Subject: Walking tyrannosaur for next year's Christmas range

Hello,

We supply toys to a large supermarket chain. It wants a remote-controlled walking tyrannosaur that breathes mist, for children from six. We expect to sell 100,000 a year. The chain reopens the price every year, so we need 8.50 dollars ex works without cells, and a design that can still come down afterwards.

The animal walks on two legs over smooth floors and tables, a metre in 25 seconds or less, and stands without power. On command, and also while walking, it shakes its head and works its mouth. It roars and plays songs. The tail should not hang dead. Arms are posed by hand, stay put, and take 5 N at the hand at either end of their travel.

The mist leaves a lit mouth. It is made from plain water and is never hot. One filling is at least 5 ml, and spilt water must stay away from the electrics.

With the mouth open the animal must fit in 460 mm length, 190 mm width and 340 mm height. Animal and remote together weigh under 850 g with cells. The animal runs at 4.5 V from AA cells (14.5 x 50.5 mm). The infrared remote gives twelve commands and is no wider than 70 mm, for small hands.

Children will lean on its back (50 N down, 30 mm ahead of the hips) and lift it by the snout (20 N). They will also hold a leg or the head while it runs, and that must not break it. EN 71 and EN IEC 62115 apply; the cells may be reached only with a tool.

Your own works will make it: plastics moulding with a hand assembly line. Please plan no moulds with collapsing or unscrewing cores. The line does no adjusting.

Regards

The designer's answer:

## What the brief asks of the structure

The animal will weigh about 650 g, or 6.4 N, by estimate. Three loads size it:

- 50 N on the back, so about 28 N on each leg.
- 20 N up at the snout.
- A motor running against a held leg or head.

At 100,000 a year nearly every piece is moulded. The price asks for few different moulds and no adjusting.

## Walking without balancing

| Option | Result |
|---|---|
| Servos at hip and ankle | Four drives and a balance control; far outside the price |
| Waddle that lifts each foot | A child may lean on one leg: 56 N x 18 mm on a 6.6 mm hip peg with a 2.1 mm screw hole is about 36 MPa, near the yield of ABS |
| Both feet always down, one-way wheels | One motor; each peg sees about 18 MPa |

I take the third. Each leg hangs on a hip peg, and a crank pin of 3.5 mm throw runs in a slot of the leg, 25 mm from the hip. That swings the leg by 8° each way. The two cranks stand half a turn apart. The foot going forward rolls; the foot going back locks on its ratchet and pushes. The brief asks only for smooth floors, which is what makes this possible.

A link in each leg forms a parallelogram with it, 15 mm wide, and keeps the sole level. It also stops the trunk from tipping forward. With a child leaning, each link carries (50 N x 30 mm + 6.4 N x 25 mm) / 15 mm / 2 = 55 N. It must follow the bends of the leg, so its lower part lies about 16 mm off the line of its pins. On a section of 7 x 1.5 mm that gives about 80 MPa, and about 125 MPa where it narrows to 4.6 mm; the steel yields at 355 MPa. Acetal would yield, so the link is stamped steel.

The centre of mass is estimated 25 mm ahead of the hips. The wheels stand 32 mm ahead of the ankles and the heel skids 4 mm behind them, so the wheels carry 29/36, or four fifths, of the weight. Toe skids 0.3 to 0.4 mm off the floor catch a forward tip.

## Two motors, one gearbox

One motor could walk forwards and shake the head in reverse, but the brief wants both at once. So there are two 130-size motors, each in the same gearbox. One set of moulds makes both, which serves the price.

The train is 10:30, 10:36, 10:36 and 10:40, or 156 to 1. A crown gear turns the drive through a right angle, so that the motor lies flat in the case. At 9,000 rpm and 1 mN m the output turns at 58 rpm with 1 x 156 x 0.6 = 0.09 N m.

- **Walking:** even with the whole weight on one tread, it slips at 6.4 N x 0.8 = 5.1 N. Through the 124 mm leg and the 25 mm crank radius that is 25 N on the pin, or 0.09 N m. Normal walking puts about half the weight on each foot and needs about half of this at most.
- **Neck:** the pin runs 13.5 mm from the neck's axis and swings it ±15°. I allow 0.05 N m at the neck, which is at most 0.018 N m at the crank.

A motor of this size stalls at several times its rated torque, which would strip the last pinion. The output gear therefore drives through a face clutch with 40° ramps, under a spring of 17 N as it clicks over. It slips at 17 N x 6.2 mm x tan(40° + 13° friction) = 0.14 N m. The last pinion then sees 14 N on 2.6 mm of face. At the root of a tooth that carries it alone this is 14 N x 0.64 mm / (2.6 mm x (0.69 mm)² / 6), or about 43 MPa, two thirds of the yield of acetal.

Each crank has a drum that runs in the trunk, which keeps side force off the 3 mm hexagon shaft. The hexagon lets the cranks sit only in steps of 60°, so the half turn between them needs no adjusting, only a mark for the right one of six places, which is not in the model yet.

## Mouth and tail from the same cranks

A hinged lower jaw would be one more large moulding. The skull must be separate anyway, so the skull rocks and the lower jaw belongs to the neck halves. A lever reaches down the neck and lies on the neck's crank pin. The pin travels 7 mm against 58 mm of effective lever, so the skull lifts 7°. Two slotted stays on pegs end its lift at 8.5°.

An eccentric of 2.2 mm on the left walking crank pushes the tail carrier through a rod, 12.4 mm from its pivot. That gives ±10° without another motor.

## Cold mist from 4.5 V

Boiling off only 0.1 ml a minute takes 4 W and a hot surface. A piezo mesh disc takes 1.5 W and does not boil the water. It sits in the skull with its tank, so no water hose crosses the neck. A sprung wick feeds it, and the disc lies between two silicone rings. The filler neck is cemented into the floor of a well in the top of the skull, so a spill runs off outside.

## Arms that stay where they are put

A rigid arm in a rigid socket goes slack as it wears. Here a soft skin is moulded over a stiff bone, and the screw keeps the shoulder squeezed by about 0.45 mm. A key on the bone ends the swing at 30° up and 42° down.

## Materials and processes

| Pieces | Material | Process and what it asks |
|---|---|---|
| Trunk, neck, skull, legs, feet, remote, cell box, gear cases, tank | ABS | Injection moulding; halves with draft, simple side slides |
| Gears, clutch, cranks, wheels, pawls, tail carrier and rod | acetal | Injection moulding; gates clear of teeth and running faces |
| Tail, teeth, tongue | PVC without restricted plasticisers | Injection moulding |
| Arm skins, flank plug | TPE | Moulding; the skins go over ABS bones |
| Treads | natural rubber | Pressed, stripped off the core |
| Disc seal, cushion, filler plug, key mat | silicone | Pressed |
| Leg links | S355 steel | Stamped, both holes in one stroke |
| Cell contacts | 301 spring steel, nickel plated | Stamped |
| Output shafts | C45 steel | Hexagon stock, cut to length |
| Clutch springs, wick spring | spring steel, stainless steel 304 | Coiled |
| Circuit boards | FR4 | Etched, parts placed |

Trunk walls are 1.8 mm, which helps to hold the mass. Foot, sole, wheel, pawl, link and claw fit both sides from one mould or die each.

Bought parts are motors, speaker, switch, disc, wick, lamps, indicator, infrared parts, pins, key pills and screws.

## Power and wiring

Three AA cells give 4.5 V. With everything on, the load is 2 x 0.4 A for the motors, 0.6 A for the mist, 0.15 A for sound and 0.03 A for the lamps. That is 1.6 A, under a 2 A resettable fuse. With leg and head held it is 2.0 A (0.6 A a motor), which leaves the fuse and the 2 A switch no margin: the mist must then stop, or both be larger.

Nine thin wires pass through a hole in the neck's floor with slack for its swing. Cells and speaker have connector series of their own; motors and head share a third. The cells' lead then fits no other socket on the board.

The remote has twelve keys on one silicone mat, each with a carbon pill. Its two cells lie lengthwise, side by side, which keeps the case 60 mm wide.

## Assembly and service

1. Build both gearboxes, the feet, the mist unit and the skull.
2. Screw an arm to each trunk half. Lay board, speaker, cell box, walking gearbox and tail carrier in the right one. Put on the tail rod, then press on the left walking crank, which traps it.
3. Add the neck's right half, its gearbox and the skull, then glue on the left neck half.
4. Close the trunk with five screws and glue in the tongue.
5. Hang each inner leg shell, its foot and its outer shell; three screws from the inner side close a leg.
6. Snap on the tail, then fit cells and door.
7. Build the remote face down: key mat, board, back, four screws, cells and door.

The user opens only the cell doors and the filler plug. Each door has one screw, which stays in it. Wick and disc are not meant to be changed.

## Check against the brief

| Target | Verdict |
|---|---|
| 460 x 190 x 340 mm | Met: about 410 x 166 x 310 mm, mouth at its highest |
| Under 850 g | Estimated 760 g; to be weighed |
| 1 m in 25 s | 2 x 34.7 mm a turn at 58 rpm is 67 mm/s without slip or ratchet play; to be tested |
| Stands without power | By estimate; to be tested |
| Head and mouth move while walking; tail moves | Met: separate motors; tail ±10° |
| 5 ml, cool mist, plain water | Met for volume and plain water: about 5.7 ml; the disc's heat once dry must be worked out and may need a cut-off; mist output to be tested |
| Spills kept from electrics | Filler opens outside; to be tested |
| Lit mouth | Met: two lamps beside the mist outlet |
| Roars and songs | Sound memory and a 29 mm speaker; to be tested |
| 4.5 V, AA cells | Met: three cells; 43.6 x 50.8 mm of room for 43.5 x 50.5 mm |
| No collapsing or unscrewing cores, no adjusting | Met: side slides only, soft pieces strip off their cores; pieces locate each other once the cranks are marked |
| Twelve commands, remote under 70 mm | Met: 12 keys, 60 mm |
| 50 N on the back | Hip peg 18 MPa, link 125 MPa, its post 10 MPa; whole toy to be tested |
| 20 N at the snout | 20 x 87 / 20 = 87 N on two stays; the bridge under each slot sees 43 N x 5.4 mm / 6 / 4 mm³ = 10 MPa; glued seams to be tested |
| Leg or head held | Clutch slips at 0.14 N m; life to be tested |
| Arms hold; 5 N at the hand | 5 x 67 / 4.5 = 74 N on the key, 11 MPa bearing, but up to 74 N x 1.3 mm / 2.1 mm³ = 46 MPa at its root, about yield: work out the shank's share or widen the key; to be tested |
| EN 71, EN IEC 62115 | Cells behind a captive screw; to be tested |
| 8.50 dollars | Not costed; to be priced, with later savings, before moulds are ordered; served by the shared gearbox, the common foot and link, and the fixed lower jaw |

Weak spots:

- The centre of mass lies only 7 mm behind the wheels; if weighed pieces give less, the wheels must move forward.
- The feet slide, so carpet will stop it.
- A child who forces all the weight onto one leg brings its peg near yield. This stays open: the peg must become thicker.
- A worn wick or disc ends the mist; the buyer is to be asked how long it must last.
- The slide switch is the only stop; heating with a motor's transistor stuck on is still to be calculated.

design.py (build123d, millimetres) builds the pieces and their assembly, and ends with product, the parts list, where each made piece names the folder of its shop programs. Its other words: bodies: what moves as one, the first standing still; joins: how the copies of a body hold; joints: a tree, each at 0 in the pose drawn; holds_by: the pair that keeps a setting, or hand, or load; stops: copies that meet at the end of a range; loops: pins that close a linkage; couples: gears, screws, belts and cables; followers: pushed along until they touch; rolls: how it runs on the floor; springs: their two ends; cables: drawn only; order: each copy with the way it comes from, and how far; show: about six seconds of the product at work; along: threaded on before the wire is fixed; beside: lies by the product; in_place: wound, tied or threaded where it sits; yearly: how many are made in a year; spec: the ratings, loads, sizes and flows of such a product; drives: what moves each axis; balances: it walks, flies, swims or balances. Part 1 of 4:

FILE: design.py
"""Remote-controlled walking tyrannosaur with mist, and its infrared remote.

The animal faces -x and its hips stand over x = 0. Trunk, neck, legs, arms, tail and linkage are drawn in the
side frame (X along the animal, Y up, Z out of its left flank); a right-hand piece is the mirror image about XY.
"""

import functools
import math
from bisect import bisect
from itertools import accumulate

from build123d import *


# ---------------------------------------------------------------- mouldings in general
WALL, RIB = 1.8, 1.2
COVE, ROOT, TIGHT_ROOT = 0.8, 0.5, 0.3  # radii of inside corners: between walls, at ribs and bosses, and beside a piece that fits closely
DRAFT, FIT_DRAFT, SKIN_DRAFT = 1.0, 0.6, 2.0
SHUT_DRAFT = 3  # of a window's sides, where core and cavity shut on each other
LEAD, PLAY, SKIRT = 0.3, 0.3, 2.5
FAR = 75  # beyond every flank
BIG_PILOT, BIG_CLEAR, BIG_HEAD, BIG_BOSS = 2.1, 2.8, 5.4, 5.5  # tapping screw 2.6
PILOT, CLEAR, HEAD, BOSS = 1.75, 2.4, 4.6, 4.6  # tapping screw 2.2
SEAT = 1.6  # plastic under a screw's head
PIN, PIN_LENGTH, PIN_BOSS, PRESS = 2.4, 4, 4.6, 0.06  # pins between half shells
DOWEL, DOWEL_RUN, LINK_PIN = 2, 2.15, 8  # ISO 2338 axles and their running bore; length of the link's grooved pin

# ---------------------------------------------------------------- axes
HIP, LEG_LENGTH = (0, 145), 124
CRANK_REACH, CRANK_HEADING, THROW = 25, -38, 3.5
LINK_OFFSET = (-15, -4)  # side of the parallelogram that keeps the trunk upright
PIVOT_PLAY, LINK_PLAY, SETTLE = 0.24, (0.2, 0.12), 0.1  # the weight ahead of the hips takes up the parallelogram's play, so each bore lies off its pin
FOOT_TRACK = 44
COLLAR, COLLAR_TILT = (-82, 203), 40
NECK_CRANK, NECK_GEARBOX_DROP = 13.5, 25.5
JAW_HINGE = (-103, 262.5)
SHOULDER, ARM_DOWN, ARM_UP, RIGHT_ARM_POSE = (-77, 180), 42, 30, 12
TAIL_PIVOT, TAIL_HEADING, TAIL_SEAM, TAIL_ROOT = (50.5, 118), -35, 11.5, 8

# ---------------------------------------------------------------- skins
# A row: back edge (x, z), front edge (x, z), half width, fullness at the back and at the front (2 is an ellipse).
TRUNK = [(-64, 229, -106, 190, 27, 2.3, 2.3), (-46, 223, -104, 165, 35, 2.4, 2.4), (-30, 218, -92, 142, 39, 2.5, 2.5), (-10, 210, -65, 128, 42, 2.6, 2.5),
         (13, 196, -39, 114, 42, 2.7, 2.7), (35, 177, -11, 100, 38, 2.7, 3.3), (56, 155, 17, 92, 30, 2.5, 3.0), (69, 142, 36, 89, 24, 2.3, 2.3), (86, 131, 51, 81, 22, 2.2, 2.2)]
NECK = [(-52, 222, -102, 172, 30, 2.4, 2.4), (-68, 229, -109, 194, 29, 2.5, 2.5), (-81, 240, -115, 212, 26, 2.5, 2.5), (-89, 253, -126, 226, 23, 2.4, 2.4),
        (-94, 264, -128, 249, 22, 2.3, 2.4), (-100, 276, -126, 276, 19, 2.2, 2.4)]
JAW = [(-97, 254, -97, 254, 0, 2.5, 2.5), (-102, 270, -100, 239, 18, 2.5, 2.6), (-114, 282, -111, 233, 26, 2.6, 3.0), (-131, 280, -127, 229, 26, 2.8, 3.0),
       (-148, 266, -143, 225, 22, 3, 3), (-161, 250, -154, 218, 17, 3, 3), (-172, 237, -166, 215, 12, 3, 3), (-176, 223, -176, 223, 0, 3, 3)]
TAIL = [(64, 141, 35, 99, 18, 2.1, 2.1), (80, 129, 51, 87, 18.5, 2.1, 2.1), (101, 108, 75, 69, 18, 2.1, 2.1), (127, 74, 105, 41, 16, 2.1, 2.1), (151, 42, 137, 17, 12, 2.1, 2.1),
        (170, 33, 168, 11, 10, 2.1, 2.1), (188, 34, 192, 16, 8, 2.1, 2.1), (203, 38, 208, 25, 6, 2.1, 2.1), (211, 34, 211, 34, 0, 2.1, 2.1)]
# Legs at mid stride: rear edge, front edge, outer and inner half width, fullness.
LEG = [(7, 168, 7, 168, 0, 0, 2.4), (25, 161, -8, 160, 11, 11, 2.4), (35, 142, -26, 144, 18, 17, 2.5), (30, 118, -44, 125, 20, 18, 2.5), (11, 103, -46, 107, 20, 17, 2.4),
       (-2, 93, -44, 88, 19, 16, 2.4), (0, 77, -29, 67, 16, 14, 2.4), (5, 61, -17, 54, 12, 12, 2.4), (17, 50, -8, 42, 11, 10, 2.6), (12, 33, -8, 32, 10, 10, 3.0),
       (8, 20, -8, 20, 10, 10, 3.4), (8, 8, -8, 8, 10, 10, 3.4)]
LEG_LEAN, LEG_TOE_OUT = 0.03, 0.2  # slopes of a leg's seam
# Skull: x, half width, height over SKULL_BASE, fullness.
SKULL_BASE, SKULL_WALL = 264, 2.0
SKULL = [(-94, 0, 0, 2.0), (-100.5, 16.5, 13, 2.0), (-114, 26, 25, 2.0), (-129, 24, 29, 2.7), (-145, 22, 29, 2.7), (-162, 20, 32, 2.8), (-176, 18, 34, 2.7), (-190, 13, 26, 2.7), (-198, 0, 0, 2.8)]
# Arm, from the floor of its shoulder's socket: x, top, bottom, half width, middle.
ARM = [(10, 0, 0, 0, 7.5), (6, 7, -8, 6, 8.5), (-3, 10, -14, 8, 10.5), (-13, 2, -21, 8, 13.5), (-24, -10, -26, 7, 16.5), (-36, -8, -20, 6, 15.5), (-49, -2, -11, 5, 14.5),
       (-58, 2, -6, 8, 12.5), (-64, 2, -4, 7, 12.5), (-67, -1, -1, 0, 12.5)]
FINGER_SPREAD = (-11, 0, 11)
FINGER = [(-51, -6, 0, 0.2), (-55, -4, 3, 0.3), (-61, -1, 4, 0.6), (-67, -0.5, 3.9, 0.9), (-72, -1.5, 3, 1), (-75.5, -3.5, 2, 1.03), (-77.5, -5, 0, 1.05)]  # x, middle, radius, share of the spread
ARM_WRINKLE, ARM_FOLD, CUFF_AT, CUFF = 3.2, 0.2, 23.5, 0.7

# Sculpted lines: points, half width, height.
TRUNK_LINES = [([(-77, 157), (-69, 144), (-57, 135), (-46, 132)], 2.2, -0.7), ([(-70, 160), (-62, 147), (-50, 140)], 6, 1.2),
               *[([(51 + k, 123 - k), (48.5 + k, 113 - k), (44 + k, 104 - k)], 1.3, -0.6) for k in (0, 3.5)]]
THIGH_LINES = [([(-10, 141), (-18, 126), (-24, 111), (-23, 98)], 2.2, -0.7), ([(-3, 127), (-12, 115), (-19, 101)], 2, -0.5), ([(8, 145), (6, 125), (-6, 106)], 9, 1.4),
               ([(-22, 136), (-33, 118), (-34, 102)], 7, 1.2), ([(-31, 92), (-23, 77), (-4, 57)], 2, -0.7), ([(-18, 88), (-6, 68)], 5, 1.2), ([(-22, 95), (-5, 94)], 2.5, -0.6),
               *[([(-45, z), (-38, z - 1), (-32, z + 1)], 1.2, -0.4) for z in (90, 94, 98)]]
CHEEK_LINES = [([(-115, 260), (-113, 245)], 8, 1.3), ([(-130, 256), (-124, 259), (-120, 264)], 1.6, -0.6), ([(-112, 238), (-128, 235), (-146, 230)], 2.2, 0.8),
               *[([(-172 + k, 224 - 2.6 * k), (-158 + k, 235 - 3 * k), (-141 + k, 249 - 3.4 * k), (-124, 253 - 3.4 * k)], 0.9, -0.35) for k in range(4)],
               *[([(-118 + 3 * k, 262), (-121 + 4 * k, 252), (-122 + 4 * k, 244)], 0.9, -0.35) for k in range(4)]]
SKULL_LINES = [([(-144.5, 285), (-136, 286)], 4.6, 3.2),  # eyeball, its crease and its lids
               ([(-151, 285), (-146, 290), (-135, 292), (-130, 288), (-130.5, 282), (-142, 279.5), (-151, 285)], 1, -1.6),
               ([(-152, 288), (-144, 293.5), (-133, 294.5), (-126.5, 289), (-126.5, 282), (-131, 278.5)], 1.5, 2),
               ([(-151, 281), (-146, 278.5), (-138, 276.5), (-129, 275), (-122, 278)], 1.7, 2.6), ([(-149, 276.5), (-138, 273), (-128, 272), (-120, 274.5)], 1, -0.9),
               ([(-181, 287), (-175, 292), (-164, 293.5), (-156, 291), (-153, 286), (-153, 278), (-158, 276.5), (-166, 279), (-175, 283)], 1, -1.1), ([(-171, 287), (-160, 284.5)], 5, 1.6),  # cheek
               ([(-186, 290), (-182, 291)], 3, 1.8), ([(-185, 288), (-182, 289)], 1.2, -1.4),  # nostril
               ([(-196, 273), (-188, 276), (-175, 274), (-160, 272), (-146, 271), (-132, 268.5), (-121, 269)], 1.6, 1.1),  # lip
               *[([(-195, z), (-186, z + 2), (-176, z)], 0.8, -0.35) for z in (277, 280, 283)]]
HORN_FROM, HORN_TO, HORN_SIDE, HORN_HEIGHT, HORN_WIDTH = -152, -118, 15, 12.5, 6
NECK_SCALE, CHEST_SCALE, SCALE_DEPTH, WRINKLE = 6.5, 7.5, 0.6, 3.8
GRAIN, GRAIN_HEIGHT = 3.6, 0.5

# ---------------------------------------------------------------- trunk
HIP_RECESS = [(-78, 101), (4, 179, 22), (42, 159, 16), (42, 60), (-78, 60)]
HIP_FLOOR, THIGH_FLAT = 25.3, 26
SOCKET_WIDTH, SOCKET_HEADING, SHOULDER_FLOOR, SHOULDER_WALL = 26, 228, 29.5, 2.8
COLLAR_BORE = 49.2
HIP_PEG, HIP_PEG_END, HIP_COLLAR, HIP_RIB = 6.4, 35, 10, ((1, 124), (-2.5, 170))
LINK_PEG, LINK_POST, LINK_THICK, LINK_WIDTH, LINK_EYE = 4, (8, 12), 1.5, 4.6, 5.2  # the peg's post is deep the way the link pushes
LINK_PLANE, LINK_RIBS, LINK_KEEPER = FOOT_TRACK - LINK_THICK / 2, 14, 7
TRUNK_SCREWS = [(-7, 130), (-32, 141), (31.5, 111.5), (-86, 156.5), (49.5, 130)]  # in the recesses of thigh and arm, and under the plug
TRUNK_PILOTS, BOARD_PILOTS = (20, 20, 20, 16, 20), (34, 28)
TRUNK_PINS = [(-16, 208.9), (38.3, 168.9), (-102.6, 174), (-83, 139.8)]
PLUG, PLUG_SEAT, PLUG_TOP = 8.4, 25.4, 28.2
BOARD, BOARD_AT, BOARD_LEVEL, BOARD_HOLES, BOARD_THICK = (46, 30), (-40.5, 162.5), -18, [(-19.5, 11.5), (19.5, -11.5)], 1.6
BOARD_RESTS = [(20.5, 6), (-20.5, -6.5)]
JST_PITCH = {"EH": 2.5, "PH": 2, "ZH": 1.5}
SOCKETS = {"power": (-11.2, -11.5, "EH"), "walk": (18.7, 11.5, "PH"), "shake": (11, 11.5, "PH"), "speaker": (-18.7, -11.5, "ZH"), "head": (-4, 11.5, "PH")}
SPEAKER, SPEAKER_AT, SPEAKER_HEADING, SPEAKER_RIM, SPEAKER_MAGNET, SPEAKER_DEPTH = 29, (-64, 132.8), 63, 2.5, 13, 6.5
SOUND_SLOTS = (-7.5, -2.5, 2.5, 7.5)
TAIL_BEARING, TAIL_PIN = 20, 4

# ---------------------------------------------------------------- cell bays
CELL, CELL_LENGTH, CELL_PITCH = 14.3, 50.3, 14.5  # IEC LR6 (AA)
BAY_AT, BAY_HEADING = (-9.5, 104), -23
BAY_END, BAY_LIP, BAY_ROOF, DOOR_THICK, DOOR_SLIDE, DOOR_TONGUE, CELL_AXIS = 27.5, 25.4, 16.4, 1.5, 2, 3, 9
CELL_STOP, CELL_STOP_FOOT = 24.2, 12.6  # a block beside each plus pip takes the cell's shoulder
BAY_CUP, CUP_HALF, BAY_LUG, LUG_HALF, BAY_SEAM = 38.9, 12.5, 41.6, 6, 7.6
DOOR_SCREW, SWITCH_AT, SWITCH_HOLES, SWITCH_SEAT, SWITCH_KNOB, SWITCH_TRAVEL = -32.4, 34.2, 7.5, 6.1, 3, 3
DOOR_SEAT, DOOR_BOSS, CAPTIVE_LENGTH, CAPTIVE_THREAD, CAPTIVE_NECK = (2.1, 3.3), 7.8, 10, 4.2, 1.5  # the door's screw is necked, and stays in the door
STRIP, CONTACT_WIDTH, CONTACT_FOOT, CONTACT_TOP, CONTACT_NOTCH, TAB_WIDTH, TAB_TOP = 0.2, 11, 1.9, 16.3, (3.6, 3.4), 3, 18.6
LEAF_WIDTH, LEAF_ROOT, LEAF_ANGLE, LEAF_RADIUS, LEAF_SLIT = 6, 3.3, 15, 1, 0.6

# ---------------------------------------------------------------- gearbox, used for walking and for the neck
MODULE, SHIFT, BACKLASH, PINION, CROWN, WHEEL, OUTPUT = 0.5, 0.2, 0.12, 10, 30, 36, 40
CASE_IN, CASE_WALL, GEAR_FACE, PINION_FACE, END_PLAY = 8.4, 1.6, 2, 3.6, 0.2
GEAR_PIN, GEAR_PIN_LENGTH, GEAR_PIN_FOOT, GEAR_BORE = 1.5, 16, -7, 1.62  # ISO 2338
AXLE_BOSS = 3.8  # each gear runs between the ends of two such bosses
CROWN_AXLE, THIRD_HEADING = (0, 13.1), -11  # the second gear's pinion stands clear of the output gear, which backs off as the clutch clicks
CROWN_BACK, CROWN_FLOOR, CROWN_TIP, CROWN_TOP, CROWN_RING = -4.7, -3.3, -2.15, 1, (7.2, 8.6)
SECOND_LEVEL, THIRD_LEVEL, OUTPUT_LEVEL, OUTPUT_WEB, OUTPUT_TOP = -1.8, 1.6, 4.6, 6.4, 7.8
MOTOR_FACE, MOTOR_LENGTH, MOTOR_WIDTH, MOTOR_FLATS, MOTOR_SHAFT, MOTOR_NOSE, MOTOR_HEEL = 26.3, 25, 20, 15, 9.5, 6, 10  # 130-size motor
MOTOR_PINION = (3.3, 7.8)  # from the face of the motor
CASE_ROOM = [(-11.3, -11.3, 10), (22.3, -14.5, 10), (22.3, 18, 9), (10.2, 21, 2.4), (10.2, 51.5, 1), (-10.2, 51.5, 1), (-10.2, 21, 100)]
CASE_SCREWS, CASE_EARS, EAR, EAR_PEG, EAR_PEG_END = [(-15.3, -1), (14.4, 44)], [(-16.5, 29), (16.5, 29)], 8, 3, 6
WALK_GEARBOX_HEADING = 100
HEX, HEX_PRESS, SOCKET_TAPER, SHAFT_LENGTH, NECK_SHAFT_LENGTH, JOURNAL = 3, 0.09, 3.2, 42, 29, 5.4
CLUTCH_RING, CLUTCH_GROOVES, CLUTCH_RIBS, CLUTCH_DEPTH, CLUTCH_RAMP, CLUTCH_HUB_FACE = (5, 7.6), 12, 6, 0.6, 40, 6.5
GATE_FLAT = 6.9  # from the hub's axis: the gate's stub lies on it, clear of the output gear
CLUTCH_WIRE, CLUTCH_SPRING, CLUTCH_COILS, CLUTCH_FREE, CLUTCH_SEATS = 0.7, 5.4, 6, 14.3, (-5.5, 5)
CRANK_FOOT, CRANK_FLANGE, CRANK_FACE, CRANK_PIN, DRUM, DRUM_RUN = 10.3, 14.4, 15.9, 5, 13.6, 14.2
WALK_DRUM_TOP, WALK_PIN_END, NECK_DRUM_TOP, NECK_PIN_END, NECK_DRUM_SEAT, NECK_SHAFT_END = 25.5, 30, 20.6, 33, 17.3, 18.3
ECCENTRIC, TAIL_THROW, TAIL_PHASE, ROD_PLANE, ROD_THICK, ROD_PIN, ROD_PIN_AT = 12, 2.2, 115, 12.4, 3, 4, -8.6

# ---------------------------------------------------------------- head
LOWER_LIP, LOWER_LIP_HEADING, THROAT, THROAT_FOOT = (-143, 250), 217, -131, 253
SKULL_SEAM = [(-205, 269), (-189, 274), (-175, 272.5), (-146, 268.5), (-132, 266.5), (-120, 267), (-107, 269), (-85, 271)]
SEAM_GAP = 0.6
SPIGOT, NECK_FLANGE, NECK_FLOOR = 48.6, 53.6, -4.1
NECK_PINS = [(-78, 232.4), (-112.5, 213.5), (-158, 220)]
LAMP, LAMP_SIDE, LAMP_SEAT = 8, 10.3, 11.5
LAMP_SOCKET, LAMP_SUNK = 9, 3  # the flange of each 8 mm LED is glued into a socket
LEVER_THICK, LEVER_WIDTH, LEVER_ROOT, LEVER_FOOT, LEVER_TOP, TENON = 3, 3.6, 5.4, 1.5, 275, (-105.6, -102)
JAW_PIN, JAW_PIN_LENGTH, JAW_PRESS, JAW_BOSS = 3, 30, 0.04, 8  # ISO 2338
STAY_PEG, STAY_AT, STAY_WIDTH, STAY_FACES, STAY_FOOT, JAW_LIFT = 4.8, (-123, 262), 9.6, (20.2, 22.5), 253.4, 8.5  # two stays end the skull's lift
CLEVIS, CLEVIS_HALF, CLEVIS_CROTCH, CLEVIS_RIBS = (-106.8, -100.1), 4.6, 270.5, (-105.7, -101.2)  # in the skull, round the lever
EYE, EYE_AT, EYE_SEAT = 4.4, (-135.5, 286), 17.4
DOME, DOME_AT, DOME_SEAT = 5.4, -167, 293
PALATE_AT, PALATE_PITCH, PALATE_POSTS, PALATE_PILOTS = (-140, 269.5), 6, (-14, -38), (28, 31)
UPPER_ROW, UPPER_TEETH = [(-6, 16), (-20, 14.5), (-32, 12.6), (-42, 9.8), (-48.5, 5.2), (-51, 0)], 21
LOWER_ROW, LOWER_TEETH = [(3, 17.6), (12, 15.4), (22, 12.6), (31, 9), (36, 4.8), (38, 0)], 19
TOOTH, TOOTH_PLATE, TONGUE_PEGS = 5.6, 1.3, (13, 26)
DISC_AT, MIST_HEADING, NOZZLE, NOZZLE_LENGTH = (-124, 260), 180, 10.4, 33
DISC, DISC_THICK, SEAL, SEAL_SEAT, SEAL_BEAD, SQUEEZE, OUTLET_PLATE = 16, 0.6, 19, -1.6, (5.5, 7.6), 0.2, (1.7, 3.3)
WICK, WICK_LENGTH, WICK_WIRE, WICK_SPRING, WICK_COILS, WICK_FREE = 5, 9, 0.3, 4.4, 5, 8.5  # the spring presses with 0.5 N
TANK_HALF, TANK_BOTTOM, TANK_TOP, TANK_RIM, TANK_BACK, TANK_WALL, WELD_RIDGE = 13, -5, 20.2, -3.2, -16.3, 1.2, 0.35
TANK_EAR, TANK_EAR_FACES = (15.8, -10.5), (11, 12.6)
MIST_SCREWS = [(-10, -8.5), (10, -8.5), (-15.6, 7.5), (15.6, 7.5)]
FILLER, FILLER_AT, FILLER_TOP, FILLER_WELL, VENT, SCREW_PAD = 5, -8.6, 23.6, 10.5, 0.5, 0.4

# ---------------------------------------------------------------- legs and feet
LEG_SCREWS, LEG_PINS, LEG_PIN_LENGTH = {(-8.5, 93.5): -15, (10.5, 47.5): 0}, {(-12.4, 152.4): 135, (24.5, 156.2): 40, (-41.8, 96): 190}, 3  # place: the way to its wall
ANKLE_ROUND, ANKLE_PEG, LUG, TONGUE_HALF, FORK = 8.6, 5.4, 3.6, 4.8, 5.3
LUG_ROUND, CHANNEL_HALF = 4.4, 1.6  # the link runs in the foot's tongue
TONGUE_FOOT, TONGUE_TOP = 12, 9.4  # the foot's tongue starts this high over the floor, and ends this far above the ankle
LINK_PATH = [(-17, 104), (-17, 80), (-1, 52), (0.8, 36.8)]
LINK_BELLY = [(-4.5, 27.6), (5.6, 35.6, 8), (3.8, 51, 10), (-6, 63), *LINK_PATH[2:]]  # it is wider where it lies farthest from the line of its pins
FOOT_WALL, SOLE_SEAM, SOLE_UNDER, SOLE_TOP = 1.5, 5.5, 1.2, 2.8
FOOT_PLAN = [(7, 11.5, 6), (-3, 16.9, 8), (-38.6, 37.4, 1.2), (-45.3, 25.7, 1.2), (-43, 24.3, 0.8), (-45.5, 7.2, 0.8), (-54.1, 7.2, 1.2)]
INSTEP = [(-60, 6.5), (-45, 6.5), (-43.5, 9.6, 2), (-12, 15.5, 6), (-2, 13), (14, 13), (14, 30), (-60, 30)]
# Toes: tip, heading of the claw, and scutes as (distance from the tip, half width, top).
MIDDLE_TOE = ((-53.7, 0), 180, [(0, 6.6, 13.4), (8, 6.7, 13.8), (16, 7.4, 15.8), (24, 7.8, 17.4), (32, 7.4, 18.2), (39, 6, 20.5)])
SIDE_TOE = ((-41.6, 31.2), 150, [(0, 5.9, 12.8), (7, 5.8, 13), (13, 5.7, 13.5), (19, 5.6, 14.3), (25, 5.5, 15.2), (31, 5.4, 16.2), (37, 5.2, 17.2)])
SCUTE_STEP = 0.6
SHIN_SCUTES = [(-21.8, 19), (-19, 20.6), (-18.8, 21.8), (-15.8, 24.7), (-15.6, 25.9), (-13.3, 28.6), (-13.1, 29.8)]  # they run on up the foot's tongue
CLAW = [(2, 5.3, 11.6), (-3, 5.3, 11.2), (-7, 4.6, 9.2), (-10.5, 2.9, 5.4), (-12, 0, 0)]  # x, half width, height
CLAW_BASE, CLAW_PEG = 0.5, 4.5
WHEEL_X, TREAD, RIM, WHEEL_HALF, PAWL_X, AXLE = -32, 14, 11, 4.5, -21.5, 14  # the wheel stands just ahead of the centre of mass
RATCHET_TEETH, RATCHET_ROOT, RATCHET_TIP, RATCHET_FACE, PAWL_HEADING = 12, 3.7, 4.6, 2.5, 52
WHEEL_HUB, HUB_PROUD = 4.4, 0.3  # only the greased hub touches the sole's cheeks
TREAD_AT, TREAD_WIDTH, BEAD_WIDTH, BEAD_HEIGHT = -1, 5.6, 1, 0.5  # a bead round the rim keeps the tread off cheek and pawl
BEAD_FLAT = 5.6  # from the wheel's axis: the gate's stub lies on it, so that it raises no bump in the tread
SOLE_SCREWS = [(1, 0), (-30, 22), (-30, -22)]
SKIDS = {(4, 8): 0, (4, -8): 0, (-38, 28): 0.4, (-38, -28): 0.4, (-50.5, 0): 0.3}  # place: height over the floor, so that the wheel carries the weight
ARM_PEG, ARM_KEY, ARM_SHANK, ARM_SQUEEZE, PEG_PROUD, BONE_SEAM = 6.4, 2.4, 8.4, 0.6, 0.15, 14.5
UPPER_BONE, UPPER_BONE_FOOT = [(4.7, 3.5, 3), (-4, 5.5, 3), (-17, -9.5, 1), (-12, -13.5, 1), (4.7, -4.5, 3)], 10
FOREARM_BONE, FOREARM_LEVEL = [(-8, -2, 1), (-24, -14.5, 6), (-35, -11.5), (-50, -4, 1), (-49, -8.5, 1), (-36.5, -16.8), (-22, -21, 6), (-7, -10.5, 1)], (12.2, 16.6)
BONE_HOLES = [(-9.4, -6.6), (-12.6, -10.2)]  # they key the skin
TAIL_WALL, TAIL_CORNER, TAIL_RIB, TAIL_PINS = 2.3, 3.2, 21, [(92, 84), (140, 33), (188, 25)]
BLADE_SEAT, HOOK_SEAT, BARB = (9, 6), (14.5, 2.8), 0.75  # half height and half width of the notches in the tail's root

# ---------------------------------------------------------------- remote
REMOTE_AT, REMOTE_TURN = (76, -106), -38
REMOTE, REMOTE_CORNER, REMOTE_EDGE, REMOTE_SEAM, REMOTE_FACE = (60, 110), 28, 7, 15, 25.8
KEY_MIDDLE, KEY_CLUSTER, KEY_RING, KEY_WIDTH, KEY_ARC, KEY_TOP = -1, 24.5, 14.5, 6.4, (19, 71), 27.6
ROUND_KEY, OVAL_KEY, HALF_KEY = 17, (15.4, 7.4), (8.6, 1.4)
INDICATOR, EMITTER_SEAT, LED_PITCH = (-19.5, 41), 50.6, 2.54
EMITTER_PADS, CELL_SOCKET, SOCKET_PITCH = (0, 45.5), (9.6, 44.6), JST_PITCH["PH"]  # JST PH under the board
REMOTE_BAY, REMOTE_BOARD_LEVEL, MAT_THICK = -10, 19.3, 1
WEB, WEB_WIDTH, PILL, PILL_THICK, KEY_TRAVEL = 0.35, 1, 4, 0.5, 0.4
REMOTE_BOARD = [(-23.5, -36), (-13, -46), (13, -46), (23.5, -36), (23.5, 40), (15, 48), (-15, 48), (-23.5, 40)]
REMOTE_SCREWS, REMOTE_BOSS, REMOTE_SPIGOT = [(-20, 24.5), (20, 24.5), (-20, -24.5), (20, -24.5)], 5.2, 4
PRINT_AT, ENGRAVE, CRACK_WIDTH = (16.8, -1), 0.45, 0.7
FOOTPRINT = [(-3, -9.5, 2.5), (3, -9.5, 2.5), (6.2, -0.6), (3.8, 0.5), (2, -2.8), (1.5, 2.4), (-1.5, 2.4), (-2, -2.8), (-3.8, 0.5), (-6.2, -0.6)]
FOOTPRINT_CLAWS = [[(-1.7, 3.6), (1.7, 3.6), (0, 7.6)], [(4.3, 1.6), (6.7, 0.5), (7.2, 3.6)], [(-4.3, 1.6), (-6.7, 0.5), (-7.2, 3.6)]]
CRACKS = [[(-17, 41), (-6, 41), (-1, 42), (5, 47)], [(-6, 41), (-7, 48)], [(-12, 41), (-14, 46)], [(5, 47), (17, 45)], [(15, 46), (12, 39), (22, 37), (25, 34)], [(22, 35), (19, 27), (25, 26)],
          [(-24, 36), (-17, 35)], [(-21, 35), (-23, 29)], [(-25, 24), (-18, 19)], [(-19, 18), (-23, 14), (-25, 6)], [(-11, 10), (-10, 5)], [(14, 13), (25, 13)], [(24, 25), (24, 13), (25, 3)],
          [(-3, -5), (-6, -8)], [(3, -5), (5, -8)], [(-25, -11), (-24, -18), (-20, -20)], [(16, -14), (21, -20), (25, -20)], [(-25, -26), (-18, -27)], [(-22, -27), (-23, -35), (-17, -35)],
          [(-20, -35), (-18, -45)], [(-7, -43), (-6, -49)], [(2, -43), (5, -46), (-2, -50)], [(5, -46), (10, -49)], [(11, -42), (13, -47)], [(18, -32), (25, -32)], [(22, -32), (22, -40)]]

# ---------------------------------------------------------------- modelling tools

def polar(length, angle, start=(0, 0)):
    return start[0] + length * math.cos(math.radians(angle)), start[1] + length * math.sin(math.radians(angle))


def turned(point, angle, about=(0, 0)):
    dx, dy = point[0] - about[0], point[1] - about[1]
    return polar(math.hypot(dx, dy), math.degrees(math.atan2(dy, dx)) + angle, about)


def moved(point, dx, dy):
    return point[0] + dx, point[1] + dy


def heading(a, b):
    return math.degrees(math.atan2(b[1] - a[1], b[0] - a[0]))


def contour(corners, grow=0.0, z=0.0):
    """The edges of a closed line through corners (x, y) or (x, y, radius), moved outward by grow."""
    points = [Vector(c[0], c[1], z) for c in corners]
    sense = math.copysign(1, sum(a.X * b.Y - a.Y * b.X for a, b in zip(points, points[1:] + points[:1])))
    bends = []
    for k, corner in enumerate(corners):
        come, go = (points[k] - points[k - 1]).normalized(), (points[(k + 1) % len(points)] - points[k]).normalized()
        turn = math.atan2(come.cross(go).Z, come.dot(go))
        out = (come + go).cross(Vector(0, 0, sense)).normalized()
        tip, bulge = points[k] + out * (grow / math.cos(turn / 2)), math.copysign(1, turn * sense)
        radius = max(corner[2] + grow * bulge, 0.2) if len(corner) > 2 and corner[2] else 0
        back = radius * math.tan(abs(turn) / 2)
        bends.append((tip - come * back, tip - out * (bulge * radius * (1 / math.cos(turn / 2) - 1)), tip + go * back))
    edges = []
    for (a, crown, b), (c, _, _) in zip(bends, bends[1:] + bends[:1]):
        edges += [Edge.make_three_point_arc(a, crown, b)] if (b - a).length > 1e-6 else []
        edges += [Edge.make_line(b, c)] if (c - b).length > 1e-4 else []
    return edges


def slab(corners, z0, z1, draft=DRAFT, grow=0.0):
    """An extrusion from z0 to z1 that narrows by the draft angle; a negative one widens it."""
    start = contour(corners, grow, z0)
    if not draft:
        return Solid.extrude(Face(Wire(start)), (0, 0, z1 - z0))
    end = contour(corners, grow - abs(z1 - z0) * math.tan(math.radians(draft)), z1)
    sides = [Face(Wire.make_polygon([a @ 0, a @ 1, b @ 1, b @ 0])) if a.geom_type == GeomType.LINE else Shell.make_loft([Wire([a]), Wire([b])], ruled=True).face() for a, b in zip(start, end)]
    return Solid(Shell([Face(Wire(start)), *sides, Face(Wire(end))]))


def oblong(x0, x1, y0, y1, radius=0):
    return [(x0, y0, radius), (x1, y0, radius), (x1, y1, radius), (x0, y1, radius)]


def bar(a, b, width, rounded=True):
    """The corners of a strip from a to b, with round or square ends."""
    way, half = heading(a, b), width / 2
    reach, radius = (half * math.sqrt(2), 0.9 * half) if rounded else (half, 0)
    return [(*polar(reach, way + angle, end), radius) for end, angle in zip((a, b, b, a), (-135, -45, 45, 135) if rounded else (-90, -90, 90, 90))]


def spun(profile, at=(0, 0)):
    """A solid of revolution about the upright through at, from (radius, z) points."""
    return Solid.revolve(Face(Wire.make_polygon([(at[0] + r, at[1], z) for r, z in profile])), 360, Axis((*at, 0), (0, 0, 1)))


def post(at, d, tip, root, draft=DRAFT, lead=0.0):
    """A boss, peg or core pin, d across at its tip, that widens to its root; lead chamfers the tip."""
    way, r = math.copysign(1, root - tip), d / 2
    nose = [(r - lead, tip), (r, tip + way * lead)] if lead else [(r, tip)]
    return spun([(0, tip), *nose, (r + (abs(root - tip) - lead) * math.tan(math.radians(draft)), root), (0, root)], at)


def bore(at, d, mouth, floor, draft=FIT_DRAFT, lead=LEAD):
    """A cored hole, d across at its mouth, with a lead-in."""
    way, r = math.copysign(1, floor - mouth), d / 2
    return spun([(0, mouth - way * 0.2), (r + lead, mouth - way * 0.2), (r + lead, mouth), (r, mouth + way * lead), (r - abs(floor - mouth) * math.tan(math.radians(draft)), floor), (0, floor)], at)


def counterbore(at, clear, head, joint, outside):
    """A screw's way through a boss that ends at joint: its head bears on SEAT of plastic."""
    way = math.copysign(1, outside - joint)
    seat = joint + way * SEAT
    return spun([(0, joint - way * 0.4), (clear / 2, joint - way * 0.4), (clear / 2, seat), (head / 2, seat), (head / 2 + abs(outside - seat) * math.tan(math.radians(FIT_DRAFT)), outside), (0, outside)], at)


def sharp_edges(solid, hollow=True):
    """The sharp inside corners of a solid or, if not hollow, its sharp outside edges."""
    seen, found = {}, ShapeList()
    for face in solid.faces():
        for edge in face.edges():
            normal = face.normal_at(edge @ 0.5)
            other = seen.setdefault(edge, normal)
            if normal.dot(other) < 0.8 and (normal.cross(other).dot(edge % 0.5) < 0) == hollow:
                found.append(edge)
    return found


def capped(corners, z0, z1, radius, draft=FIT_DRAFT, grow=0.0):
    """A slab whose edge at z1 is rounded."""
    with BuildPart() as part:
        add(slab(corners, z0, z1, draft, grow))
        fillet(part.faces().sort_by(Axis.Z)[-1 if z1 > z0 else 0].edges(), radius)
    return part.part.solid()


def rooted(room, features, radius=ROOT):
    """A room less the ribs and bosses that stand in it, with their roots rounded."""
    skins = [Compound([shell for feature in features for shell in feature.shells()]), room.shell()]
    with BuildPart() as part:
        add(room)
        add(features, mode=Mode.SUBTRACT)
        fillet(part.edges().filter_by(lambda e: (e @ 0.5).Z > 0 and all(skin.distance_to(e @ 0.5) < 0.001 for skin in skins)), radius)
    return part.part


def shelled(body, room, openings):
    """A body less the room in it. The room comes to the surface only on the flat faces that the openings have cut."""
    def parted(solid):
        cut = solid.faces().filter_by(lambda f: f.geom_type == GeomType.PLANE and any(o.shell().distance_to(f.center()) < 0.001 and f.normal_at().dot(o.center() - f.center()) > 0.001 for o in openings))
        return [face for face in solid.faces() if face not in cut], cut

    (outside, ends), (inside, mouths) = parted(body), parted(room.cut(*openings))
    return Solid(Shell([*outside, *inside, *(rim for end in ends for rim in end.cut(*mouths).faces())]))


def spaced(samples, count, gap):
    """count of the samples' tuples at even steps, as gap measures them."""
    run = [0, *accumulate(gap(a, b) for a, b in zip(samples, samples[1:]))]
    spots = [(min(bisect(run, s := run[-1] * k / (count - 1)), len(run) - 1), s) for k in range(count)]
    return [tuple(u + (v - u) * (s - run[i - 1]) / (run[i] - run[i - 1]) for u, v in zip(samples[i - 1], samples[i])) for i, s in spots]


def stations(rows, shut, count):
    """The rows, blended by a spline. A shut end is a row of no size, which closes as a dome."""
    def before(end, inner, dome):
        return (*inner[2:4], *inner[:2], -inner[4], *inner[5:]) if dome else tuple(2 * u - v for u, v in zip(end, inner))

    rows = [before(rows[0], rows[1], shut[0]), *rows, before(rows[-1], rows[-2], shut[1])]
    fine = [tuple(b + t * (c - a + t * (2 * a - 5 * b + 4 * c - d + t * (3 * (b - c) + d - a))) / 2 for a, b, c, d in zip(*rows[k:k + 4]))
            for k in range(len(rows) - 3) for t in (i / 40 for i in range(40))] + [rows[-2]]
    fine = fine[4 * shut[0]:len(fine) - 4 * shut[1]]
    return spaced(fine, count, lambda a, b: math.dist(a[:5], b[:5]))


def arch(row, count, whole):
    """Points over a row, from its first edge to its second: all round, or down to a skirt below the parting."""
    xa, ya, xb, yb, height, full_a, full_b = row[:7]
    half, lean, fine = math.dist((xa, ya), (xb, yb)) / 2, 0 if whole else math.tan(math.radians(SKIN_DRAFT)), []
    for k in range(121):
        c, s = math.cos(k * math.pi / 120), math.sin(k * math.pi / 120)
        full = full_a if c > 0 else full_b
        r = (abs(c) ** full + abs(s) ** full) ** (-1 / full)
        fine.append(((half - lean * height * r * s) * r * c, height * r * s))
    if whole:
        points = spaced(fine, count + 1, math.dist)[1::2]
        points += [(s, -h) for s, h in points[::-1]]
    else:
        points = [(half + lean * SKIRT, -SKIRT), *spaced(fine, count - 2, math.dist), (-half - lean * SKIRT, -SKIRT)]
    return [Vector((xa + xb) / 2 + (xa - xb) / 2 * s / half, (ya + yb) / 2 + (ya - yb) / 2 * s / half, h + sum(row[7:])) for s, h in points]


@functools.cache
def eased(points):
    """A line of points with its corners cut."""
    cuts = [(a[0] + (b[0] - a[0]) * t, a[1] + (b[1] - a[1]) * t) for a, b in zip(points, points[1:]) for t in (0.25, 0.75)]
    return [points[0], *cuts[1:-1], points[-1]]


def ridges(x, y, lines):
    """The height that (points, half width, height) lines add at x, y; a negative height is a crease."""
    total = 0.0
    for points, width, height in lines:
        near, line = math.inf, eased(tuple(points))
        for (ax, ay), (bx, by) in zip(line, line[1:]):
            t = min(max(((x - ax) * (bx - ax) + (y - ay) * (by - ay)) / ((bx - ax) ** 2 + (by - ay) ** 2), 0), 1)
            near = min(near, math.hypot(x - ax - t * (bx - ax), y - ay - t * (by - ay)))
        total += height * math.exp(-(near / width) ** 2)
    return total


def ramp(value, start, end):
    t = min(max((value - start) / (end - start), 0), 1)
    return t * t * (3 - 2 * t)


def scales(u, v, size):
    """1 in the furrows between uneven six-sided scales, 0 on top of them."""
    u, v = u / size, v / size / 0.87
    near = sorted(math.hypot(u - i - j % 2 / 2 - 0.17 * math.sin(7 * i + 3 * j), 0.87 * (v - j - 0.17 * math.sin(5 * j - 11 * i)))
                  for j in range(round(v) - 1, round(v) + 2) for i in range(round(u - j % 2 / 2) - 1, round(u - j % 2 / 2) + 2))
    return math.exp(-((near[1] - near[0]) / 0.2) ** 2)


def grain(u, v):
    """The height of the pebbled skin: three waves, a little uneven, that cross in a honeycomb."""
    u, v = u + 0.5 * math.sin(v / 3 + u / 7), v + 0.5 * math.sin(u / 3 - v / 6)
    return GRAIN_HEIGHT / 4.5 * sum(math.cos(2 * math.pi * (u * c + v * s) / (0.87 * GRAIN)) for c, s in (polar(1, angle) for angle in (15, 135, 255)))


def curve(points):
    """A smooth line along control points."""
    return Edge.make_bspline(points, [0, 0, 0, *range(len(points) - 2), *[len(points) - 3] * 3], 3)


def skin(rows, grid, shut=(False, False), wall=0.0, whole=False, shear=None, relief=None, rings=None):
    """A smooth body lofted over rows on the XY plane, in grid = (sections, points a section): its upper half, or the whole.
    With wall it is the room inside. shear(point) moves the body; relief(point, along, over) then moves its surface;
    rings(along) swells a whole body square to its middle line."""
    rows = stations(rows, shut, grid[0])
    net = [[shear(p) if shear else p for p in arch(row, grid[1], whole)] for row in rows]
    if wall:
        def normal(i, j):
            after, before = ((j + 1) % grid[1], j - 1) if whole else (min(j + 1, grid[1] - 1), max(j - 1, 0))
            return (net[min(i + 1, grid[0] - 1)][j] - net[max(i - 1, 0)][j]).cross(net[i][after] - net[i][before]).normalized()

        line = net[grid[0] // 2]
        inward = wall * math.copysign(1, normal(grid[0] // 2, grid[1] // 4).dot(sum(line, Vector()) / len(line) - line[grid[1] // 4]))
        net = [[p + normal(i, j) * inward for j, p in enumerate(line)] for i, line in enumerate(net)]
    if relief:
        along = [0, *accumulate((a[grid[1] * 2 // 3] - b[grid[1] * 2 // 3]).length for a, b in zip(net, net[1:]))]
        net = [[relief(p, along[i], (grid[1] - j) * (line[2] - line[3]).length) for j, p in enumerate(line)] for i, line in enumerate(net)]
    if rings:
        spine = [sum(line, Vector()) / len(line) for line in net]
        along = [0, *accumulate((b - a).length for a, b in zip(spine, spine[1:]))]
        ways = [(spine[min(i + 1, grid[0] - 1)] - spine[max(i - 1, 0)]).normalized() for i in range(grid[0])]
        net = [[p + (p - middle).normalized() * rings(s + (p - middle).dot(way)) for p in line] for line, middle, s, way in zip(net, spine, along, ways)]
    for end in (0, -1):
        square = Vector(rows[end][1] - rows[end][3], rows[end][2] - rows[end][0]).normalized()
        level = sum(p.dot(square) for p in net[end]) / grid[1]
        net[end] = [p + square * (level - p.dot(square)) for p in net[end]]
    if whole:
        half = grid[1] // 2
        sides = [((line[-1] + line[0]) / 2, (line[half - 1] + line[half]) / 2) for line in net]
        return Solid.make_loft([Wire([curve([a, *line[:half], b]), curve([b, *line[half:], a])]) for line, (a, b) in zip(net, sides)])
    return Solid.make_loft([Wire([curve(line), Edge.make_line(line[-1], line[0])]) for line in net])


def raised(point, height):
    """The point, lifted along the pull; the lift fades out at the parting."""
    return point + Vector(0, 0, height * ramp(point.Z, 1, 9))


def rod(start, way, length, d):
    return Solid.make_cylinder(d / 2, length, Plane(start, z_dir=way))


def toward(angle):
    return Vector(*polar(1, angle))


def frame(origin, angle):
    """Turns (along, across, ...) of a slanted frame into the side frame."""
    return lambda along, across, *more: (*polar(across, angle + 90, polar(along, angle, origin)), *more)


def arched(at, along, low, high, d):
    """A half-round window through a wall that lies between low and high in the frame at. Its ends lean, as the core that forms it must."""
    start, end = (Vector(at(along, across)) for across in (low - 2, high + 2))
    return rod(start, end - start, (end - start).length, d) & slab(boxed(at, along - d, along + d, low, high), d / 2 + 0.5, -1, -SHUT_DRAFT)


def below(z=0.0):
    """All that lies under a level."""
    return Solid.make_box(900, 900, 60, Plane((-450, -450, z - 60)))


def mirrored(piece):
    with BuildPart() as part:
        add(piece)
        mirror(about=Plane.XY, mode=Mode.REPLACE)
    return part.part


# ---------------------------------------------------------------- places worked out from the sizes
SIDE = Rot(90, 0, 0)
CRANK = polar(CRANK_REACH, CRANK_HEADING, HIP)
STRIDE = math.degrees(math.atan(THROW / CRANK_REACH))
ANKLE = (HIP[0], HIP[1] - LEG_LENGTH)
ANKLE_HEIGHT = turned(ANKLE, STRIDE, HIP)[1]
LINK_TOP, LINK_FOOT = moved(HIP, *LINK_OFFSET), moved(ANKLE, *LINK_OFFSET)
NECK_HEADING = COLLAR_TILT + 90
at_collar = frame(COLLAR, COLLAR_TILT)  # backward along the collar, up the neck
at_tail = frame(TAIL_PIVOT, TAIL_HEADING)  # along the tail, up its axis
at_bay = frame(BAY_AT, BAY_HEADING)
at_board = frame(BOARD_AT, COLLAR_TILT)
at_speaker = frame(SPEAKER_AT, SPEAKER_HEADING)
at_walk_gearbox = frame(CRANK, WALK_GEARBOX_HEADING - 90)
at_lip = frame(LOWER_LIP, LOWER_LIP_HEADING)  # toward the chin, downward
THIRD_AXLE = polar(MODULE * (PINION + OUTPUT) / 2, THIRD_HEADING)
CRANK_SLOT = [polar(CRANK_REACH + way * (THROW + 0.4), CRANK_HEADING, HIP) for way in (1, -1)]
GEAR_STEP = MODULE * (PINION + WHEEL) / 2
SECOND_AXLE = polar(GEAR_STEP, heading(THIRD_AXLE, CROWN_AXLE) - math.degrees(math.acos(math.dist(THIRD_AXLE, CROWN_AXLE) / 2 / GEAR_STEP)), THIRD_AXLE)
CASE_OUT = CASE_IN + CASE_WALL


def boxed(at, a0, a1, b0, b1, radius=0):
    return [at(*corner) for corner in oblong(a0, a1, b0, b1, radius)]


# ---------------------------------------------------------------- trunk

def trunk_relief(p, along, over):
    chest = ramp(over, 50, 32) * ramp(p.X, -40, -60)
    return raised(p, ridges(p.X, p.Y, TRUNK_LINES) + (1 - chest) * grain(over, along) - (chest and chest * SCALE_DEPTH * scales(over, along, CHEST_SCALE)))


def trunk_hollows(wall=0.0):
    """What the neck, the thigh and the arm take out of the trunk's skin or, with wall, out of the room in it."""
    collar, socket = slab(boxed(at_collar, -60, 60, 0, 40), -5, FAR, -FIT_DRAFT, wall - 0.05), bar(SHOULDER, polar(35, SOCKET_HEADING, SHOULDER), SOCKET_WIDTH)
    if wall:
        hip = [*HIP_RECESS[:2], *(corner[:2] for corner in HIP_RECESS[2:])]  # its rear corner lies in the wall
        return [collar, *(slab(plan, floor - wall, FAR, -DRAFT, wall) for plan, floor in ((hip, HIP_FLOOR), (socket, SHOULDER_FLOOR)))]
    return [collar, *(capped(plan, FAR, floor, COVE, DRAFT, (FAR - floor) * math.tan(math.radians(DRAFT))) for plan, floor in ((HIP_RECESS, HIP_FLOOR), (socket, SHOULDER_FLOOR)))]


def trunk_windows():
    """Openings that the core forms: collar, cell bay with its cups and lugs, and sound slots."""
    bay, cup = BAY_END + RIB + 0.2, CUP_HALF + PLAY
    box = slab(boxed(at_bay, -bay - DOOR_SLIDE, bay, -9, 14), HIP_FLOOR - WALL - 0.2, -1, -SHUT_DRAFT) + slab(boxed(at_bay, -BAY_CUP, BAY_CUP, -9, BAY_SEAM + 1.4), cup, -1, -SHUT_DRAFT, 0.1)
    seats = [(BAY_CUP - 4, 0, 14, cup), (BAY_LUG, BAY_SEAM, BAY_SEAM + 1.4, LUG_HALF + PLAY)]
    box = box.fuse(*(slab(boxed(at_bay, -reach, reach, low, high), -1, half, FIT_DRAFT, 0.25) for reach, low, high, half in seats))
    return [arched(at_collar, 0, -WALL - 0.5, 0.2, COLLAR_BORE), box, *(slab(boxed(at_speaker, -9, -1, v - 0.7, v + 0.7), 7, -1, -SHUT_DRAFT) for v in SOUND_SLOTS)]

def trunk_holes():
    """Holes through the recess floors: the bearing of the crank's drum, and the arm's peg with the sector for its key."""
    swing = [SHOULDER, *(polar(ARM_PEG / 2 + 1.8, 180 + a, SHOULDER) for a in (-ARM_UP, 0, ARM_DOWN))]
    inside = SHOULDER_FLOOR - SHOULDER_WALL - 0.5
    return [bore(CRANK, DRUM_RUN, HIP_FLOOR - WALL, HIP_FLOOR + 0.5, 0), bore(SHOULDER, ARM_PEG + 0.25, SHOULDER_FLOOR, inside, 0) + slab(swing, inside, SHOULDER_FLOOR + 0.2, 0, ARM_KEY / 2 + 0.02)]


def post_heel():
    """The lower end of the post that carries the link's peg."""
    return moved(LINK_TOP, 0, LINK_POST[0] - LINK_POST[1])


def link_post(z0, z1, draft, grow=0.0):
    return slab(bar(LINK_TOP, post_heel(), LINK_POST[0]), z0, z1, draft, grow)


def tail_opening():
    return slab(boxed(at_tail, TAIL_SEAM, 50, -50, 50), -5, FAR, -SHUT_DRAFT, -PLAY)


@functools.cache
def trunk_body():
    """A solid trunk half, with the pegs of hip and link."""
    with BuildPart() as part:
        add(skin(TRUNK, (160, 116), relief=trunk_relief))
        add([below(), tail_opening(), *trunk_hollows()], mode=Mode.SUBTRACT)
        add([post(HIP, HIP_COLLAR, THIGH_FLAT - 0.2, HIP_FLOOR - 0.5) + post(HIP, HIP_PEG, HIP_PEG_END, HIP_FLOOR, FIT_DRAFT, LEAD),
             link_post(LINK_PLANE - 0.2, HIP_FLOOR - 0.5, -FIT_DRAFT) + link_post(HIP_FLOOR - 0.1, THIGH_FLAT, 45, 0.85)
             + post(LINK_TOP, LINK_PEG - 0.04, LINK_PLANE + LINK_THICK + 0.6, LINK_PLANE - 1, FIT_DRAFT, LEAD)])
    return part.part


@functools.cache
def trunk_room():
    """The room in a trunk half, less the ribs that both halves have."""
    ear, seat = CASE_EARS[0][1] - NECK_CRANK, NECK_DRUM_SEAT - NECK_GEARBOX_DROP
    socket = boxed(at_collar, ear - EAR / 2, ear + EAR / 2, -NECK_GEARBOX_DROP - EAR_PEG_END, -NECK_GEARBOX_DROP + EAR_PEG_END)
    with BuildPart() as cradle:
        add([slab(boxed(at_speaker, -8, SPEAKER_DEPTH + 2.5, v - RIB / 2, v + RIB / 2), -3, 40, -FIT_DRAFT, -0.1) for v in (-5, 5)])
        add(rod((*at_speaker(-0.1, 0), 0), toward(SPEAKER_HEADING), SPEAKER_RIM + 0.2, SPEAKER + 0.2), mode=Mode.SUBTRACT)
        add(slab(boxed(at_speaker, 1, SPEAKER_DEPTH + 0.2, -9, 9), -4, 10), mode=Mode.SUBTRACT)
    with BuildPart() as bearing:  # of the neck crank's drum
        add(slab(boxed(at_collar, -NECK_CRANK - 10.5, -NECK_CRANK + 10.5, seat, seat + RIB + 0.2), -3, 40, -FIT_DRAFT))
        add(rod((*at_collar(-NECK_CRANK, seat - 2), 0), toward(NECK_HEADING), 6, DRUM_RUN), mode=Mode.SUBTRACT)
    with BuildPart() as room:
        add(skin(TRUNK, (30, 30), wall=WALL))
        add(trunk_hollows(WALL), mode=Mode.SUBTRACT)
        fillet(sharp_edges(room.part, False).filter_by(lambda e: (p := e @ 0.5).Z > HIP_FLOOR - WALL + 0.1 and abs(p.Z - SHOULDER_FLOOR + WALL) > 0.1), COVE)
    return rooted(room.part, [
        cradle.part, bearing.part, slab(socket, 12.6, 45, -FIT_DRAFT, RIB) - slab(socket, 12, 46, FIT_DRAFT, 0.15) - slab(socket, 12.5, 13.3, 45, 0.75),  # neck gearbox
        *(slab(boxed(at_bay, way * (BAY_CUP - 0.5), way * (BAY_LUG + 1.4), -2, BAY_SEAM + 3.3), -3, 30, -FIT_DRAFT) for way in (1, -1)),
        *(slab(boxed(at_tail, -5, 4, way * TAIL_BEARING, way * (TAIL_BEARING + 2)), -3, 30, -FIT_DRAFT) for way in (1, -1))])


def trunk_half(posts, pin_boss, holes):
    """A half on the left side, with the posts and holes of its own."""
    ear_posts = [at_walk_gearbox(*c) for c in CASE_EARS]
    ribs = [link_post(LINK_RIBS, 30, -FIT_DRAFT, 0.2), *(post(c, BIG_BOSS, 2.1, 45, FIT_DRAFT, LEAD) for c in ear_posts), *posts,
            *(slab(bar(a, b, RIB + 0.1, False), LINK_RIBS + 0.5, 30, -FIT_DRAFT) for a, b in ((post_heel(), TRUNK_SCREWS[0]), (LINK_TOP, ear_posts[0]), (LINK_TOP, moved(HIP, 6, 1)), HIP_RIB))]
    with BuildPart() as pad:  # under the link's peg and the hip's
        add(slab(oblong(-35, 25, 115, 180), -1, HIP_FLOOR + 5, 0))
        add(rooted(slab(oblong(-40, 30, 110, 185), -2, HIP_FLOOR - WALL - RIB, 0), [rib for rib in ribs if abs(rib.center().X - HIP[0]) < 20]), mode=Mode.SUBTRACT)
        add(slab(bar(LINK_TOP, HIP, 2 * HIP_COLLAR), HIP_FLOOR - WALL - RIB - 1, 30, -DRAFT), mode=Mode.INTERSECT)
    with BuildPart() as room:
        add(rooted(trunk_room(), ribs))
        add([pad.part, post(SHOULDER, ARM_PEG + 9, SHOULDER_FLOOR - SHOULDER_WALL, SHOULDER_FLOOR), slab(bar(TRUNK_SCREWS[-1], polar(6, 180, TRUNK_SCREWS[-1]), PLUG + 3), PLUG_SEAT - RIB, 40, -DRAFT),
             *(post(c, pin_boss, -1, 30, FIT_DRAFT) for c in TRUNK_PINS)], mode=Mode.SUBTRACT)
    with BuildPart() as part:
        add(shelled(trunk_body(), room.part, [below(), tail_opening()]))
        add([*trunk_windows(), *trunk_holes(), rod((*at_tail(0, -TAIL_BEARING - 3), 0), toward(TAIL_HEADING + 90), 2 * TAIL_BEARING + 6, TAIL_PIN + PLAY),
             bore(HIP, BIG_PILOT, HIP_PEG_END, HIP_FLOOR - 0.4), link_post(LINK_RIBS - 0.2, LINK_PLANE - 2, FIT_DRAFT, -1.3),
             *(bore(c, EAR_PEG + 0.15, 2.1, HIP_FLOOR - WALL - 0.3) for c in ear_posts), plug_recess(), *holes], mode=Mode.SUBTRACT)
    return part.part


def trimmed(posts, body):
    """Posts, cut off in the middle of the wall on which they stand."""
    return [solid for p in posts for solid in (p & body).solids()]


def rim_pins(places):
    """Tapered pins, which draw tight in the holes of the other half."""
    return [post(c, PIN, -PIN_LENGTH, 0.5, FIT_DRAFT, LEAD) for c in places]


def plug_recess():
    """The plug lies in it on the left flank; on the right it is a plain dimple."""
    return post(TRUNK_SCREWS[-1], PLUG + 0.6, PLUG_SEAT, 40)


def make_trunk_left():
    with BuildPart() as part:
        add(trunk_half([post(c, BIG_HEAD + 2 * RIB, -1, 45) for c in TRUNK_SCREWS], PIN_BOSS - 0.6, [counterbore(c, BIG_CLEAR, BIG_HEAD, 0, 42) for c in TRUNK_SCREWS]))
        add(rim_pins(TRUNK_PINS))
    return part.part


def make_flank_plug():
    """It hides the one screw that lies in the open flank. It is soft, and holds by a ring."""
    stem, top = BIG_HEAD / 2 + (PLUG_SEAT - SEAT - 2) * math.tan(math.radians(FIT_DRAFT)), PLUG_TOP - PLUG_SEAT
    with BuildPart() as part:
        add(spun([(stem - 1.3, -4), (stem - 0.3, -4), (stem + 0.25, -2.8), (stem + 0.05, -1.8), (stem + 0.1, 0), (PLUG / 2, 0), (PLUG / 2 - 0.1, top), (0, top), (0, 1), (stem - 1.4, 1)]))
        fillet(part.edges().sort_by(Axis.Z)[-1], 1)
    return part.part


def make_trunk_right():
    board_posts = [at_board(*c) for c in BOARD_HOLES]
    posts = [post(c, BIG_BOSS, -1, 45, FIT_DRAFT) for c in TRUNK_SCREWS] + [post(c, BOSS, -BOARD_LEVEL, 45, FIT_DRAFT) for c in board_posts]
    posts += [post(at_board(*c), 2.4, -BOARD_LEVEL, 45, FIT_DRAFT) for c in BOARD_RESTS]
    holes = [*(bore(c, BIG_PILOT, 0, depth) for c, depth in zip(TRUNK_SCREWS, TRUNK_PILOTS)), *(bore(c, PIN, 0, 8) for c in TRUNK_PINS),
             *(bore(c, PILOT, -BOARD_LEVEL, depth) for c, depth in zip(board_posts, BOARD_PILOTS))]
    return mirrored(trunk_half(posts, PIN_BOSS, holes))


# ---------------------------------------------------------------- neck and head

def neck_relief(p, along, over):
    return raised(p, -SCALE_DEPTH * ramp(p.Y, 250, 236) * scales(over, along, NECK_SCALE))


def mouth(wall=0.0):
    """The open mouth: lower lip, floor and throat."""
    return slab([at_lip(60, 0), at_lip(0, 0, 6), (THROAT, THROAT_FOOT, 1.5), (THROAT, 300), (-200, 300)], -5, FAR, -FIT_DRAFT, wall)


def over_neck(draft=FIT_DRAFT, grow=0.0):
    """All above the seam on which the skull sits."""
    return slab([*((x, z - SEAM_GAP - 0.05 * max(x - JAW_HINGE[0] + 7, 0)) for x, z in SKULL_SEAM[3:]), (-85, 300), (-146, 300)], -5, FAR, -draft, grow)


def neck_windows():
    """Openings that the core forms: crank slot, wire hole, the outlet's window, a relief that leans the throat's edge at the seam, and the holes for the tongue's pegs."""
    window, back, seam = LAMP_SIDE + LAMP / 2 + 1.8, THROAT + WALL, SKULL_SEAM[4][1] - SEAM_GAP
    return [slab(boxed(at_collar, -NECK_CRANK - THROW - 3, -NECK_CRANK + THROW + 3, NECK_FLOOR - 0.5, NECK_FLOOR + 2.6), (CRANK_PIN + PLAY) / 2, -1, -SHUT_DRAFT),
            arched(at_collar, 8, NECK_FLOOR - 0.2, NECK_FLOOR + 2.4, 13), slab(oblong(THROAT - 0.2, back + 0.4, THROAT_FOOT + 1.6, 270), window, -1, -SHUT_DRAFT),
            slab(oblong(back + 0.2, back + 1.5, seam - 2, seam + 2), window + 5, window - 1, -SHUT_DRAFT),
            *(rod((*at_lip(s, -0.5), 0), toward(LOWER_LIP_HEADING + 90), WALL + 1.2, PIN + 0.2) for s in TONGUE_PEGS)]


def neck_disc(d, low, high):
    """A half disc on the neck's axis, between two levels of the collar."""
    return rod((*at_collar(0, low - 1), 0), toward(NECK_HEADING), high - low + 2, d) & slab(boxed(at_collar, -40, 40, low, high), -3, 30, FIT_DRAFT)


@functools.cache
def neck_skin():
    with BuildPart() as part:
        add(skin(NECK, (84, 84), relief=neck_relief))
        add(skin(JAW, (70, 64), (True, True), relief=lambda p, *_: raised(p, ridges(p.X, p.Y, CHEEK_LINES))))
        add([slab(boxed(at_collar, -60, 60, -40, PLAY), -5, FAR, -FIT_DRAFT), mouth(), over_neck()], mode=Mode.SUBTRACT)
        add([neck_disc(SPIGOT, NECK_FLOOR, 2), neck_disc(NECK_FLANGE, NECK_FLOOR, -WALL - PLAY)])
        add(below(), mode=Mode.SUBTRACT)
        fillet(sharp_edges(part.part).filter_by(GeomType.ELLIPSE), TIGHT_ROOT)
    return part.part


@functools.cache
def neck_hollow():
    """The room under the skin of neck and jaw. It runs on above the skull's seam."""
    with BuildPart() as room:
        add(skin(NECK, (24, 26), wall=WALL))
        add(skin(JAW, (30, 26), (True, True), WALL))
        add([slab(boxed(at_collar, -60, 60, -40, PLAY), -5, FAR, -FIT_DRAFT, WALL), mouth(WALL)], mode=Mode.SUBTRACT)
        fillet(sharp_edges(room.part, False).filter_by(lambda e: (e @ 0.5).Z > 0 and (e @ 0.5).Y < JAW_HINGE[1] + 7), COVE)
    return room.part
